Small fabrication shops and training workshops need a compact welding table: a flat, perforated bench on which parts are located, clamped, tacked and welded. Work is held flat on top or upright against any side. Fitters set stops by eye first, so they need position marks on the face. They also reach underneath from every side to fasten bolts. Floors are uneven, and the air carries spatter and grinding dust.

The table must take the workshop's 16 mm accessory system, whose hole size and pitch are fixed. The accessories are bought with the table. The return lead is clamped wherever is handy.

The maker is a sheet-metal and welding shop. No dies or moulds may be made for this product.

| Need | Target or limit |
|---|---|
| Yearly volume | 300 |
| Working face | at least 700 x 500 mm |
| Floor space | at most 900 x 700 mm |
| Accessory holes | 16 +0.2 mm, 50 mm pitch, on the top and all four sides |
| Upright work | held down to 400 mm below the face, at least at the corners |
| Mass | at most 110 kg |
| Spread load | 800 kg |
| Screw clamp, 2,500 N anywhere on the top | face gives at most 0.5 mm |
| Flatness as delivered | within 0.5 mm |
| Working height | 900 mm, with the floor under any one foot up to 15 mm high or low and sloping up to 5° |
| Side push at the top, table empty | 200 N without tipping |
| Open space below, each side | at least 350 mm wide and 500 mm high |
| Return current | passes from any clamping face |

The designer's answer:

**1. What loads the table**

Three cases size it. A 2,500 N clamp dents the top between its supports. A spread load may stand on only two diagonal feet when the floor is uneven. A 200 N push tries to tip the empty table.

I rate the top at 10,000 N, above the 800 kg asked, and allow 100 kg for the table. Two feet then carry (10,000/9.81 + 100)/2 = 560 kg each, about 5,500 N.

**2. A face that fits the hole grid**

The face is 800 x 600 mm. With the first holes 25 mm from each edge, the 50 mm pitch gives 16 x 12 = 192 holes, and the grid continues across two tables set edge to edge. Holes are cut at 16.1 mm, the middle of the permitted band. Engraved lines, 0.3 mm wide and deep, run midway between the holes as position marks.

**3. Steel plate, 8 mm throughout**

Cast iron needs a mould, which the brief rules out. Aluminium has a third of steel's stiffness, so it would dent three times as far at equal thickness. I choose S355 steel: it welds readily, conducts, and its hole walls resist bruising better than S235.

Thickness is a trade between dent and mass. Plates of 10 mm throughout would bring the table to about 114 kg, over the limit. A thicker top alone would pass, but one thickness means one stock sheet, one slot width and usable offcuts. Eight millimetres suffices once the top is ribbed.

**4. Ribs between the rows of holes**

Without ribs, the top spans 784 x 584 mm. Even with its edges held rigidly, a clamp at the centre would dent it by about 0.0068 x 2,500 x 584²/9.85x10⁶ = 0.59 mm. That fails.

One long rib on the centreline and two cross ribs 150 mm either side of the middle leave bays of at most 288 x 292 mm. With freely hinged edges the dent is 0.0116 x 2,500 x 290²/9.85x10⁶ = 0.25 mm, before the holes' effect. At 6 mm thick it would be 0.59 mm. A single cross rib would also pass on paper, at about 0.31 mm; the second buys margin, because perforated plate and ribs give a little too.

Each rib stands midway between rows, 12.95 mm from the nearest hole edges, so it covers none. The ribs are 132 mm deep. Their windows remove about 4 kg.

**5. Apron and legs in one plate**

A tube frame is the obvious alternative. An 80 mm tube is too narrow for two hole columns at 25 and 75 mm from the corner. A 100 mm tube takes them, but its closed back keeps a hand from the bolt.

So each side is one flat plate: an apron reaching 150 mm below the face, with a leg half at each end. Two leg halves meet as an open angle. Each plate acts as a portal frame, which leaves the space below free of braces. The apron takes three rows of holes and hides the ribs. The legs carry two columns down to 475 mm. Five 10 mm holes stand between these columns, 50 to 250 mm below the face.

Leg halves reach 92 mm from the corner: 75 mm to the second column, then 17 mm, which leaves 8.95 mm of metal beside the hole. Below the holes they narrow to 80 mm. A gusset 400 mm down and a foot plate at the end keep each angle square. Both are the same quarter disc of 72 mm radius.

**6. Tabs that locate but never stand proud**

Sheet is ordered at 8 ±0.2 mm. Tabs are 7.7 mm high, so they stay 0.1 mm below the face of even the thinnest sheet. Slots are 0.3 mm longer than their tabs. Closed slots are 8.4 mm wide, leaving 0.2 mm on the thickest sheet. Small corner reliefs let the shoulders seat. Ordinary plate with a wider tolerance won't do.

**7. Feet that level and lock**

A thread tapped in the 8 mm foot plate would have only four turns of M16 x 2. A weld nut gives 14.8 mm of thread, its collar included. It sits under the plate, so the leg presses on it and the welds don't hang the load. Contact pressure is 5,500/215 = 26 N/mm².

The foot has an M16 stud with a ball joint and an 80 mm base that tilts 10°. A 400 kg foot is too weak for 560 kg, so I order 800 kg feet. Each stud stands 36 mm from the leg's inner faces, which leaves room for a 24 mm nut and its spanner.

From 880 mm the table rises 40 mm. There the lock nut meets a 5 mm cross pin in the stud. Without the pin, a lock nut turned on too far would come off; the foot could then be screwed right out, and a loaded table would drop at that corner. The pin is 24 mm long, so it can't pass the carrying nut's 16 mm thread either, should the lock nut be missing. A bare stud would give 50 mm of stroke, but 40 mm is enough, with 920 - 915 = 5 mm to spare.

If one foot takes the whole 200 N push, the stud sees 200 x 75/244 + 5,500/144 = 100 N/mm² at its thread core.

**Making**

- Top, sides, ends and ribs: fibre laser, through cuts plus the engraving; then deburred.
- Cross ribs: cut from the sheet between the side plates' legs, where 616 mm is free for a 599.4 mm part.
- Gussets and foot plates: one shape, from the end plates' offcuts.
- Frame: MAG fillets of 4 mm from inside, 20 mm long at 100 mm, placed between holes. Foot plates get full seams.
- Surface: left bare so that every face conducts, and oiled against rust.
- Studs of the feet: drilled across at 5.1 mm in a jig, and the thread deburred.
- Bought: levelling feet, unplated DIN 929 M16 weld nuts, ISO 4032 M16 lock nuts, 5 x 24 mm pins of 304 stainless steel.

**Assembly**

1. Lay the top face down on a flat bed and push one side plate into its edge notches.
2. Halve the cross ribs into the long rib, and slide them into that side plate.
3. Push on the second side plate, then insert the gussets.
4. Push on both end plates, closing the corners.
5. Weld the carrying nuts to the foot plates and set these into the leg ends.
6. Draw the frame together, clamp it to the bed, check the diagonals, tack, and stitch from the middle outward.
7. When it is cold, chase the threads, screw in the feet and fit the lock nuts. Then push in the cross pins and TIG-tack each to its stud, on the side away from the nut.
8. Turn the table over, level it and lock it.

**Check against the brief**

| Target | Verdict |
|---|---|
| Volume 300 | Met: laser cutting and welding, no dies or moulds |
| Face and floor space | Met: 800 x 600 mm; the feet stay inside this outline |
| Accessory holes | Met as drawn: 16.1 mm at 50 mm on the top and four sides; gauge the first piece |
| Upright work to 400 mm | Met: lowest row at 475 mm |
| Mass | Met: about 92 kg from the pieces, declared as 100 kg |
| 800 kg spread | Foot rating met; foot-plate seams to be tested under load |
| Clamp dent | Estimated at 0.15 to 0.3 mm; to be tested |
| Flatness 0.5 mm | To be tested after welding; the shop works to 0.4 mm |
| Height and slope | Met: 880 to 920 mm covers 885 to 915 mm; 10° tilt |
| Tipping | Met: 92 x 9.81 x 256/888 = 260 N at full height, the worse end |
| Space below | Met: 416 x 650 mm at the ends, 616 x 650 mm at the sides |
| Return current | Met: bare, welded steel |

Trade-offs I accept:

- Bolts need a grip for 8 mm plate; those for the system's 12 mm tables won't clamp tight.
- Behind the outermost holes there is only 17 mm from the hole's centre to the neighbouring plate.
- Bare steel rusts unless it is kept oiled.
- To change a foot, the tack on its cross pin must be ground off.

design.py (build123d, millimetres) builds the pieces and their assembly, and ends with product, the parts list, where each made piece names the folder of its shop programs. Its other words: bodies: what moves as one, the first standing still; joins: how the copies of a body hold; joints: a tree, each at 0 in the pose drawn; after: joints that move first; holds_by: the pair that keeps a setting, or hand, or load; stops: copies that meet at the end of a range; order: each copy with the way it comes from, and how far; show: about six seconds of the product at work; carries: the load of its use; yearly: how many are made in a year; spec: the ratings, loads, sizes and flows of such a product.

FILE: design.py
"""Welding fixture table 800 x 600, 16 mm hole system: laser-cut plates, tabbed together and welded."""
from build123d import *


# Table
LENGTH = 800  # along y
WIDTH = 600  # along x
HEIGHT = 880  # working height at the low end of its rated range
T = 8  # all plates; the heavy tables of the 16 system have 12, so this one takes bolts with a grip for 8
T_TOL = 0.2  # either way: levelled laser-grade sheet is ordered to this, and each sheet is measured
HOLE_D, HOLE_TOL = 16.1, 0.1  # weld table 16: the middle of 16 +0.2, at 50
PITCH = 50
LINE_W, LINE_DEPTH = 0.3, 0.3  # the engraved measuring grid, midway between the holes
LINE_MARGIN = 5  # from the top's edges

# Aprons and legs; a depth counts down from the working face
FRAME_DEPTH = 800
LEG_END = HEIGHT - FRAME_DEPTH  # above the floor
APRON_DEPTH = 150
LEG_W = 92
LEG_END_W = 80
TAPER_FROM, TAPER_TO = 520, 550
APRON_ROWS = APRON_DEPTH // PITCH
LEG_ROWS = 7  # below the apron
LEG_MIDDLE = PITCH  # from the corner: between the leg's two columns of holes
SMALL_HOLE_D = 10
SMALL_HOLES = 5
GUSSET_DEPTH = 400

# Tabs and slots
TAB = 30
SHORT_TAB = 20
PLAY = 0.3  # a slot is this much larger than its tab
SLOT_W = T + T_TOL + 0.2  # still has play on the thickest sheet
TAB_H = T - T_TOL - 0.1  # stays under the clamping face of the thinnest sheet
LEAD_IN = 0.5  # on a tab's corners
RELIEF_R = 1
SIDE_TOP_TABS = (-300, 0, 300)
END_TOP_TABS = (-150, 150)
APRON_TAB_DEPTHS = (50, 100)  # short tabs of the corners and of the ribs
LEG_TAB_DEPTHS = (275, 475, 675)

# Ribs run between the rows of holes
LONG_RIB_X = 0
CROSS_RIB_Y = 150
RIB_DEPTH = 140
HALVING_DEPTH = (T + RIB_DEPTH) / 2  # the ribs' slots meet here
HALVING_PLAY = 0.15  # between the slots' floors, so that every rib bears on the top
WINDOW_DEPTH, WINDOW_H, WINDOW_R = 65, 50, 15  # middle, height and corners
WINDOW_MARGIN = 50  # from a window to the next rib's middle or to the outer face

# Corner plate: gusset and foot plate alike
CORNER_R = LEG_END_W - T
STUD_INSET = CORNER_R / 2  # from the leg's inner faces
STUD_HOLE_D = 19  # centres the collar of a weld nut DIN 929 M16

# Bought levelling foot M16 x 100, weld nut DIN 929 M16 and lock nut ISO 4032 M16
STUD_D, THREAD_PITCH, THREAD_L = 16, 2, 100
STUD_TOP = 153  # heights count up from the floor
BALL_D, BALL_Z, BALL_PLAY = 16, 32, 0.1  # the stud ends in a ball, which turns and tilts in the base
NECK_D, NECK_TOP = 12, 39  # above the ball
TILT = 10  # of the base, each way
BASE_D, BASE_RIM, BASE_TOP, BASE_NECK_D = 80, 11, 36, 20
SOLE_D, SOLE_H = 78, 4
STUD_CHAMFER = 1.2
HEX_AF, HEX_TOP = 17, STUD_TOP - THREAD_L  # for a spanner, between the neck and the thread
NUT_AF, NUT_H, NUT_CHAMFER = 24, 14.8, 1.5
WELD_NUT_H, COLLAR_D, COLLAR_H = 13, 18.8, 1.8  # the collar stands in the foot plate
STROKE = 40  # working height 880 to 920

# Cross pin, which keeps the lock nut on the stud and so the foot in the table
PIN_D, PIN_L, PIN_HOLE_D = 5, 24, 5.1
PIN_Z = LEG_END + T + NUT_H + STROKE + PIN_D / 2  # the lock nut meets it at the end of the stroke


def cut_slots(places, width, height):
    """Slots, or notches if centred on an edge, with a relief in each corner."""
    with Locations(*places):
        Rectangle(width, height, mode=Mode.SUBTRACT)
        with GridLocations(width, height, 2, 2):
            Circle(RELIEF_R, mode=Mode.SUBTRACT)


def add_tabs(places, length, angle):
    """Tabs that point along angle, with a lead-in, and relieved at the root so that the shoulders seat."""
    half = length / 2
    with Locations(*[Location(place, angle) for place in places]):
        Polygon((0, -half), (TAB_H - LEAD_IN, -half), (TAB_H, LEAD_IN - half),
                (TAB_H, half - LEAD_IN), (TAB_H - LEAD_IN, half), (0, half), align=None)
        with GridLocations(0, length, 1, 2):
            Circle(RELIEF_R, mode=Mode.SUBTRACT)


def draw_half_portal(span, edge):
    """Half an apron with its leg half, which ends at x = edge; y = 0 is the working face."""
    corner = span / 2
    middle = corner - LEG_MIDDLE
    Polygon((0, -T), (0, -APRON_DEPTH), (corner - LEG_W, -APRON_DEPTH), (corner - LEG_W, -TAPER_FROM),
            (corner - LEG_END_W, -TAPER_TO), (corner - LEG_END_W, -FRAME_DEPTH), (edge, -FRAME_DEPTH),
            (edge, -T), align=None)
    with Locations((corner / 2, -APRON_DEPTH / 2)), GridLocations(PITCH, PITCH, int(corner / PITCH), APRON_ROWS):
        Circle(HOLE_D / 2, mode=Mode.SUBTRACT)
    with Locations((middle, -APRON_DEPTH - LEG_ROWS * PITCH / 2)), GridLocations(PITCH, PITCH, 2, LEG_ROWS):
        Circle(HOLE_D / 2, mode=Mode.SUBTRACT)
    with Locations(*[(middle, -PITCH * (row + 1)) for row in range(SMALL_HOLES)]):
        Circle(SMALL_HOLE_D / 2, mode=Mode.SUBTRACT)
    cut_slots([(middle, -GUSSET_DEPTH)], TAB + PLAY, SLOT_W)
    cut_slots([(middle, -FRAME_DEPTH)], TAB + PLAY, 2 * T)


def draw_rib(span, crossings, open_at):
    """A windowed rib between two aprons; its halving slots open at the depth open_at."""
    with Locations((0, -HALVING_DEPTH)):
        Rectangle(span - 2 * T, RIB_DEPTH - T)
    add_tabs([(span / 2 - T, -depth) for depth in APRON_TAB_DEPTHS], SHORT_TAB, 0)
    add_tabs([(T - span / 2, -depth) for depth in APRON_TAB_DEPTHS], SHORT_TAB, 180)
    cut_slots([(x, -open_at) for x in crossings], SLOT_W, RIB_DEPTH - T + HALVING_PLAY)
    bays = [-span / 2, *crossings, span / 2]
    for start, end in zip(bays, bays[1:]):
        with Locations(((start + end) / 2, -WINDOW_DEPTH)):
            RectangleRounded(end - start - 2 * WINDOW_MARGIN, WINDOW_H, WINDOW_R, mode=Mode.SUBTRACT)


def make_top_plate():
    with BuildPart() as top:
        with BuildSketch():
            Rectangle(WIDTH, LENGTH)
            cut_slots([(s * WIDTH / 2, y) for s in (-1, 1) for y in SIDE_TOP_TABS], 2 * T, TAB + PLAY)
            cut_slots([(x, s * LENGTH / 2) for s in (-1, 1) for x in END_TOP_TABS], TAB + PLAY, 2 * T)
            with GridLocations(PITCH, PITCH, WIDTH // PITCH, LENGTH // PITCH):
                Circle(HOLE_D / 2, mode=Mode.SUBTRACT)
        extrude(amount=T)
        with BuildSketch(Plane.XY.offset(T)):
            with GridLocations(PITCH, 0, WIDTH // PITCH - 1, 1):
                Rectangle(LINE_W, LENGTH - 2 * LINE_MARGIN)
            with GridLocations(0, PITCH, 1, LENGTH // PITCH - 1):
                Rectangle(WIDTH - 2 * LINE_MARGIN, LINE_W)
        extrude(amount=-LINE_DEPTH, mode=Mode.SUBTRACT)
    return top.part


def make_side_plate():
    edge = LENGTH / 2
    with BuildPart() as side:
        with BuildSketch():
            draw_half_portal(LENGTH, edge)
            cut_slots([(edge, -depth) for depth in APRON_TAB_DEPTHS], 2 * T, SHORT_TAB + PLAY)
            cut_slots([(edge, -depth) for depth in LEG_TAB_DEPTHS], 2 * T, TAB + PLAY)
            cut_slots([(CROSS_RIB_Y, -depth) for depth in APRON_TAB_DEPTHS], SLOT_W, SHORT_TAB + PLAY)
            mirror(about=Plane.YZ)
            add_tabs([(x, -T) for x in SIDE_TOP_TABS], TAB, 90)
        extrude(amount=T)
    return side.part


def make_end_plate():
    edge = WIDTH / 2 - T  # it stands between the side plates
    with BuildPart() as end:
        with BuildSketch():
            draw_half_portal(WIDTH, edge)
            add_tabs([(edge, -depth) for depth in APRON_TAB_DEPTHS], SHORT_TAB, 0)
            add_tabs([(edge, -depth) for depth in LEG_TAB_DEPTHS], TAB, 0)
            mirror(about=Plane.YZ)
            cut_slots([(LONG_RIB_X, -depth) for depth in APRON_TAB_DEPTHS], SLOT_W, SHORT_TAB + PLAY)
            add_tabs([(x, -T) for x in END_TOP_TABS], TAB, 90)
        extrude(amount=T)
    return end.part


def make_long_rib():
    with BuildPart() as rib:
        with BuildSketch():
            draw_rib(LENGTH, (-CROSS_RIB_Y, CROSS_RIB_Y), open_at=RIB_DEPTH)
        extrude(amount=T)
    return rib.part


def make_cross_rib():
    with BuildPart() as rib:
        with BuildSketch():
            draw_rib(WIDTH, (LONG_RIB_X,), open_at=T)
        extrude(amount=T)
    return rib.part


def make_corner_plate():
    """A quarter disc about the leg's inner corner, with a tab into each leg half."""
    with BuildPart() as plate:
        with BuildSketch():
            Circle(CORNER_R)
            Rectangle(CORNER_R, CORNER_R, align=Align.MIN, mode=Mode.INTERSECT)
            add_tabs([(LEG_MIDDLE - T, 0)], TAB, -90)
            add_tabs([(0, LEG_MIDDLE - T)], TAB, 180)
            with Locations((STUD_INSET, STUD_INSET)):
                Circle(STUD_HOLE_D / 2, mode=Mode.SUBTRACT)
        extrude(amount=T)
    return plate.part


def make_foot_stud():
    with BuildPart() as stud:
        with BuildSketch(Plane.XY.offset(HEX_TOP)):
            Circle(STUD_D / 2)
        extrude(amount=THREAD_L)
        chamfer(stud.edges().sort_by(Axis.Z)[-1], STUD_CHAMFER)
        with BuildSketch(Plane.XY.offset(NECK_TOP)):
            RegularPolygon(HEX_AF / 2, 6, major_radius=False)
        extrude(amount=HEX_TOP - NECK_TOP)
        with Locations((0, 0, BALL_Z)):
            Cylinder(NECK_D / 2, NECK_TOP - BALL_Z, align=(Align.CENTER, Align.CENTER, Align.MIN))
            Sphere(BALL_D / 2)
        with Locations((0, 0, PIN_Z)):  # drilled in the shop
            Cylinder(PIN_HOLE_D / 2, PIN_L, rotation=(0, 90, 0), mode=Mode.SUBTRACT)
    return stud.part


def make_foot_base():
    # a pressed shell as sold, whose socket is closed over the ball; drawn solid
    with BuildPart() as base:
        with BuildSketch(Plane.XZ):
            Polygon((0, SOLE_H), (BASE_D / 2, SOLE_H), (BASE_D / 2, BASE_RIM), (BASE_NECK_D / 2, BASE_TOP),
                    (0, BASE_TOP), align=None)
        revolve(axis=Axis.Z)
        chamfer(base.edges().filter_by(GeomType.CIRCLE).sort_by(Axis.Z)[0], (BASE_D - SOLE_D) / 2)
        with Locations((0, 0, BALL_Z)):
            Sphere((BALL_D + BALL_PLAY) / 2, mode=Mode.SUBTRACT)
    return base.part


def make_foot_sole():
    with BuildPart() as sole:
        with BuildSketch():
            Circle(SOLE_D / 2)
        extrude(amount=SOLE_H)
    return sole.part


def make_lock_nut():
    with BuildPart() as nut:
        with BuildSketch():
            Circle(NUT_AF / 3 ** 0.5)
        extrude(amount=NUT_H)
        chamfer(nut.edges().filter_by(GeomType.CIRCLE), NUT_CHAMFER)
        with BuildSketch():
            RegularPolygon(NUT_AF / 2, 6, major_radius=False)
            Circle(STUD_D / 2, mode=Mode.SUBTRACT)
        extrude(amount=NUT_H, mode=Mode.INTERSECT)
    return nut.part


def make_cross_pin():
    """Lies along x, with its middle at the origin."""
    with BuildPart() as pin:
        Cylinder(PIN_D / 2, PIN_L, rotation=(0, 90, 0))
    return pin.part


def make_carrying_nut():
    """A weld nut as welded; z = 0 bears on the foot plate's underside."""
    with BuildPart() as nut:
        with BuildSketch():
            RegularPolygon(NUT_AF / 2, 6, major_radius=False)
        extrude(amount=-WELD_NUT_H)
        with BuildSketch():
            Circle(COLLAR_D / 2)
        extrude(amount=COLLAR_H)
        Hole(STUD_D / 2)
    return nut.part


# The legs' inner corners, each turned to open toward the middle, and the feet's places
CORNERS = [Location((sx * (WIDTH / 2 - T), sy * (LENGTH / 2 - T), 0), angle)
           for sx, sy, angle in ((-1, -1, 0), (1, -1, 90), (1, 1, 180), (-1, 1, 270))]
FEET = [corner * Pos(STUD_INSET, STUD_INSET) for corner in CORNERS]


def upright(angle, out):
    """Stands a plate on edge, facing -y with its outer face at y = -out, then turns it about z."""
    return Rot(0, 0, angle) * Location((0, T - out, HEIGHT), (90, 0, 0))


if __name__ == "__main__":
    side, end, cross_rib, corner_plate = make_side_plate(), make_end_plate(), make_cross_rib(), make_corner_plate()
    stud, base, sole = make_foot_stud(), make_foot_base(), make_foot_sole()
    carrying_nut, lock_nut, cross_pin = make_carrying_nut(), make_lock_nut(), make_cross_pin()
    assembly = Compound(children=[
        Location((0, 0, HEIGHT - T)) * make_top_plate(),  # Top plate-1
        *[upright(angle, WIDTH / 2) * side for angle in (-90, 90)],  # Side plate
        *[upright(angle, LENGTH / 2) * end for angle in (0, 180)],  # End plate
        upright(90, LONG_RIB_X + T / 2) * make_long_rib(),  # Long rib-1
        *[upright(angle, CROSS_RIB_Y + T / 2) * cross_rib for angle in (0, 180)],  # Cross rib
        *[corner * Pos(Z=HEIGHT - GUSSET_DEPTH - T / 2) * corner_plate for corner in CORNERS],  # Gusset
        *[corner * Pos(Z=LEG_END) * corner_plate for corner in CORNERS],  # Foot plate
        *[foot * stud for foot in FEET],  # Foot stud
        *[foot * base for foot in FEET],  # Foot base
        *[foot * sole for foot in FEET],  # Foot sole
        *[foot * Pos(Z=LEG_END) * carrying_nut for foot in FEET],  # Carrying nut
        *[foot * Pos(Z=LEG_END + T) * lock_nut for foot in FEET],  # Lock nut
        *[foot * Pos(Z=PIN_Z) * cross_pin for foot in FEET],  # Cross pin
    ])

STEEL = "structural steel S355"
# two feet on a diagonal carry the loaded table, 560 kg each
FOOT = "ball-jointed levelling foot M16 x 100, conical base 80, rubber pad, 800 kg"
LEGS = (1, 2, 3, 4)
LEG_PLATES = {1: ("Side plate-1", "End plate-1"), 2: ("Side plate-2", "End plate-1"),
              3: ("Side plate-2", "End plate-2"), 4: ("Side plate-1", "End plate-2")}
SIDES, ENDS, CROSS_RIBS = ([f"{name}-1", f"{name}-2"] for name in ("Side plate", "End plate", "Cross rib"))
SEAMS = [  # MAG fillets of 4 from the inside, 20 long at 100, between the holes; the beads aren't drawn
    # clamped to the bed, from the middle outward, on both sides of a rib in turn; flat within 0.4 when cold
    *[("Top plate-1", plate) for plate in (*SIDES, *ENDS, *CROSS_RIBS, "Long rib-1")],
    *[("Long rib-1", plate) for plate in (*CROSS_RIBS, *ENDS)],
    *[(side, plate) for side in SIDES for plate in (*CROSS_RIBS, *ENDS)],
    # gussets have a stitch on each straight edge, foot plates a full seam
    *[(f"{name}-{n}", plate) for name in ("Gusset", "Foot plate") for n in LEGS for plate in LEG_PLATES[n]],
    # the leg stands on this nut; fillets of 3 along three flats keep it from turning, thread chased after
    *[(f"Carrying nut-{n}", f"Foot plate-{n}") for n in LEGS],
    # a TIG tack with stainless wire, on the side away from the lock nut, once that nut is on
    *[(f"Cross pin-{n}", f"Foot stud-{n}") for n in LEGS],
]
DEGREES_PER_MM = 360 / THREAD_PITCH
SCREWED_OUT = STROKE * DEGREES_PER_MM  # the lock nut, against the cross pin, meets the foot plate; both nuts are full
SCREWED_IN = (HEX_TOP - LEG_END + WELD_NUT_H) * DEGREES_PER_MM  # the stud's hexagon meets the carrying nut

product = {
    "name": "Welding fixture table 800 x 600, 16 mm hole system",
    "yearly": 300,  # of this size
    "pieces": {
        "Top plate": {"folder": "top_plate", "material": STEEL, "finish": "steel"},
        "Side plate": {"folder": "side_plate", "material": STEEL, "finish": "steel"},
        "End plate": {"folder": "end_plate", "material": STEEL, "finish": "steel"},
        "Long rib": {"folder": "long_rib", "material": STEEL, "finish": "steel"},
        "Cross rib": {"folder": "cross_rib", "material": STEEL, "finish": "steel"},
        "Gusset": {"folder": "corner_plate", "material": STEEL, "finish": "steel"},
        "Foot plate": {"folder": "corner_plate", "material": STEEL, "finish": "steel"},
        "Foot stud": {"bought": FOOT, "material": "stainless steel 304", "finish": "stainless steel", "grams": 203,
                      "threads": [{"male": True, "d": STUD_D, "pitch": THREAD_PITCH,
                                   "from": [0, 0, HEX_TOP], "to": [0, 0, STUD_TOP]}]},
        "Foot base": {"bought": FOOT, "material": "stainless steel 304", "finish": "dark grey paint", "grams": 285},
        "Foot sole": {"bought": FOOT, "material": "rubber NBR", "finish": "#c8c014 plastic", "grams": 20},
        "Carrying nut": {"bought": "hexagon weld nut DIN 929 M16, unplated", "material": "mild steel S235",
                         "finish": "steel", "grams": 30,
                         "threads": [{"male": False, "d": STUD_D, "pitch": THREAD_PITCH,
                                      "from": [0, 0, -WELD_NUT_H], "to": [0, 0, COLLAR_H]}]},
        "Lock nut": {"bought": "ISO4032 M16"},
        "Cross pin": {"bought": "plain round pin 5 x 24, stainless steel 304", "material": "stainless steel 304",
                      "finish": "stainless steel", "grams": 4},
    },
    "bodies": {
        "frame": [],
        **{f"stud {n}": [f"Foot stud-{n}", f"Cross pin-{n}"] for n in LEGS},
        **{f"base {n}": [f"Foot base-{n}", f"Foot sole-{n}"] for n in LEGS},
        **{f"lock nut {n}": [f"Lock nut-{n}"] for n in LEGS},
    },
    "joins": [[*pair, "weld"] for pair in SEAMS],
    "joints": [
        # the frame is taken as still; in use the base stays on the floor and the table rises
        *[{"name": f"level {n}", "type": "screw", "on": "frame", "moves": f"stud {n}", "at": foot.position,
           "axis": [0, 0, -1], "pitch": THREAD_PITCH, "range": [SCREWED_IN, SCREWED_OUT],
           "after": {f"lock {n}": SCREWED_OUT}, "holds_by": [f"Lock nut-{n}", f"Foot plate-{n}"]}
          for n, foot in zip(LEGS, FEET)],
        *[{"name": f"lock {n}", "type": "screw", "on": f"stud {n}", "moves": f"lock nut {n}", "at": foot.position,
           "axis": [0, 0, 1], "pitch": THREAD_PITCH, "range": [0, SCREWED_OUT]}
          for n, foot in zip(LEGS, FEET)],
        # the stud turns in its base, and the floor sets the base's tilt
        *[{"name": f"swivel {n}", "type": "ball", "on": f"stud {n}", "moves": f"base {n}",
           "at": foot.position + (0, 0, BALL_Z), "axis": [0, 0, 1], "range": [-TILT, TILT], "holds_by": "load"}
          for n, foot in zip(LEGS, FEET)],
    ],
    "stops": [{"joint": f"{joint} {n}", "at": at, "between": [f"{moving}-{n}", f"{still}-{n}"]} for n in LEGS
              for joint, at, moving, still in (("level", SCREWED_IN, "Foot stud", "Carrying nut"),
                                               ("level", SCREWED_OUT, "Lock nut", "Foot plate"),
                                               ("lock", 0, "Lock nut", "Foot plate"),
                                               ("lock", SCREWED_OUT, "Lock nut", "Cross pin"))],
    # Built dry, upside down on a flat bed, each plate located by its tabs. Only the closed frame is drawn together,
    # clamped to the bed, tacked and welded; the feet go in when it is cold
    "order": [
        {"put": ["Top plate-1"]},
        {"put": ["Side plate-1"], "from": [-1, 0, 0], "travel": 3 * T},
        {"group": "ribs", "steps": [{"put": ["Long rib-1"]},
                                    {"put": CROSS_RIBS, "from": [0, 0, -1], "travel": APRON_DEPTH}]},
        {"put": ["@ribs"], "from": [1, 0, 0], "travel": 3 * T},
        {"put": ["Side plate-2"], "from": [1, 0, 0], "travel": 3 * T},
        {"put": ["Gusset-1", "Gusset-4"], "from": [1, 0, 0], "travel": LEG_W},
        {"put": ["Gusset-2", "Gusset-3"], "from": [-1, 0, 0], "travel": LEG_W},
        {"put": ["End plate-1"], "from": [0, -1, 0], "travel": 3 * T},
        {"put": ["End plate-2"], "from": [0, 1, 0], "travel": 3 * T},
        *[step for n in LEGS for step in (
            {"group": f"foot plate {n}", "steps": [{"put": [f"Foot plate-{n}"]},
                                                   {"put": [f"Carrying nut-{n}"], "from": [0, 0, -1], "travel": T}]},
            {"put": [f"@foot plate {n}"], "from": [0, 0, -1], "travel": LEG_END_W})],
        *[{"put": [f"Foot stud-{n}", f"Foot base-{n}", f"Foot sole-{n}"], "from": [0, 0, -1], "travel": THREAD_L}
          for n in LEGS],
        # lowered inside the leg, from under the gusset
        *[{"put": [f"Lock nut-{n}"], "path": [[0, 0, THREAD_L], foot.x_axis.direction * LEG_W]}
          for n, foot in zip(LEGS, FEET)],
        # from the leg's open side
        *[{"put": [f"Cross pin-{n}"], "from": [*foot.x_axis.direction], "travel": LEG_W}
          for n, foot in zip(LEGS, FEET)],
    ],
    "show": [{"move": {f"lock {n}": SCREWED_OUT for n in LEGS}, "seconds": 1},
             *[{"move": {joint: to for n in LEGS for joint in (f"level {n}", f"swivel {n}.turn")}, "seconds": 2}
               for to in (SCREWED_OUT, 0)],
             {"move": {f"lock {n}": 0 for n in LEGS}, "seconds": 1}],
    "carries": [{"on": ["Top plate-1"], "newtons": 10000}],  # spread over the top
    "spec": {
        "size": [WIDTH, LENGTH, HEIGHT],
        "grams": 100000,
        "mates": [["Top plate-1", "weld table 16", [PITCH / 2, PITCH / 2, HEIGHT], [0, 0, 1]],
                  *[[plate, "weld table 16"] for plate in (*SIDES, *ENDS)]],
        # a screw clamp in the middle of a bay
        "loads": [{"on": "Top plate-1", "newtons": 2500, "way": [0, 0, -1], "at": [WIDTH / 4, 0, HEIGHT]}],
    },
}
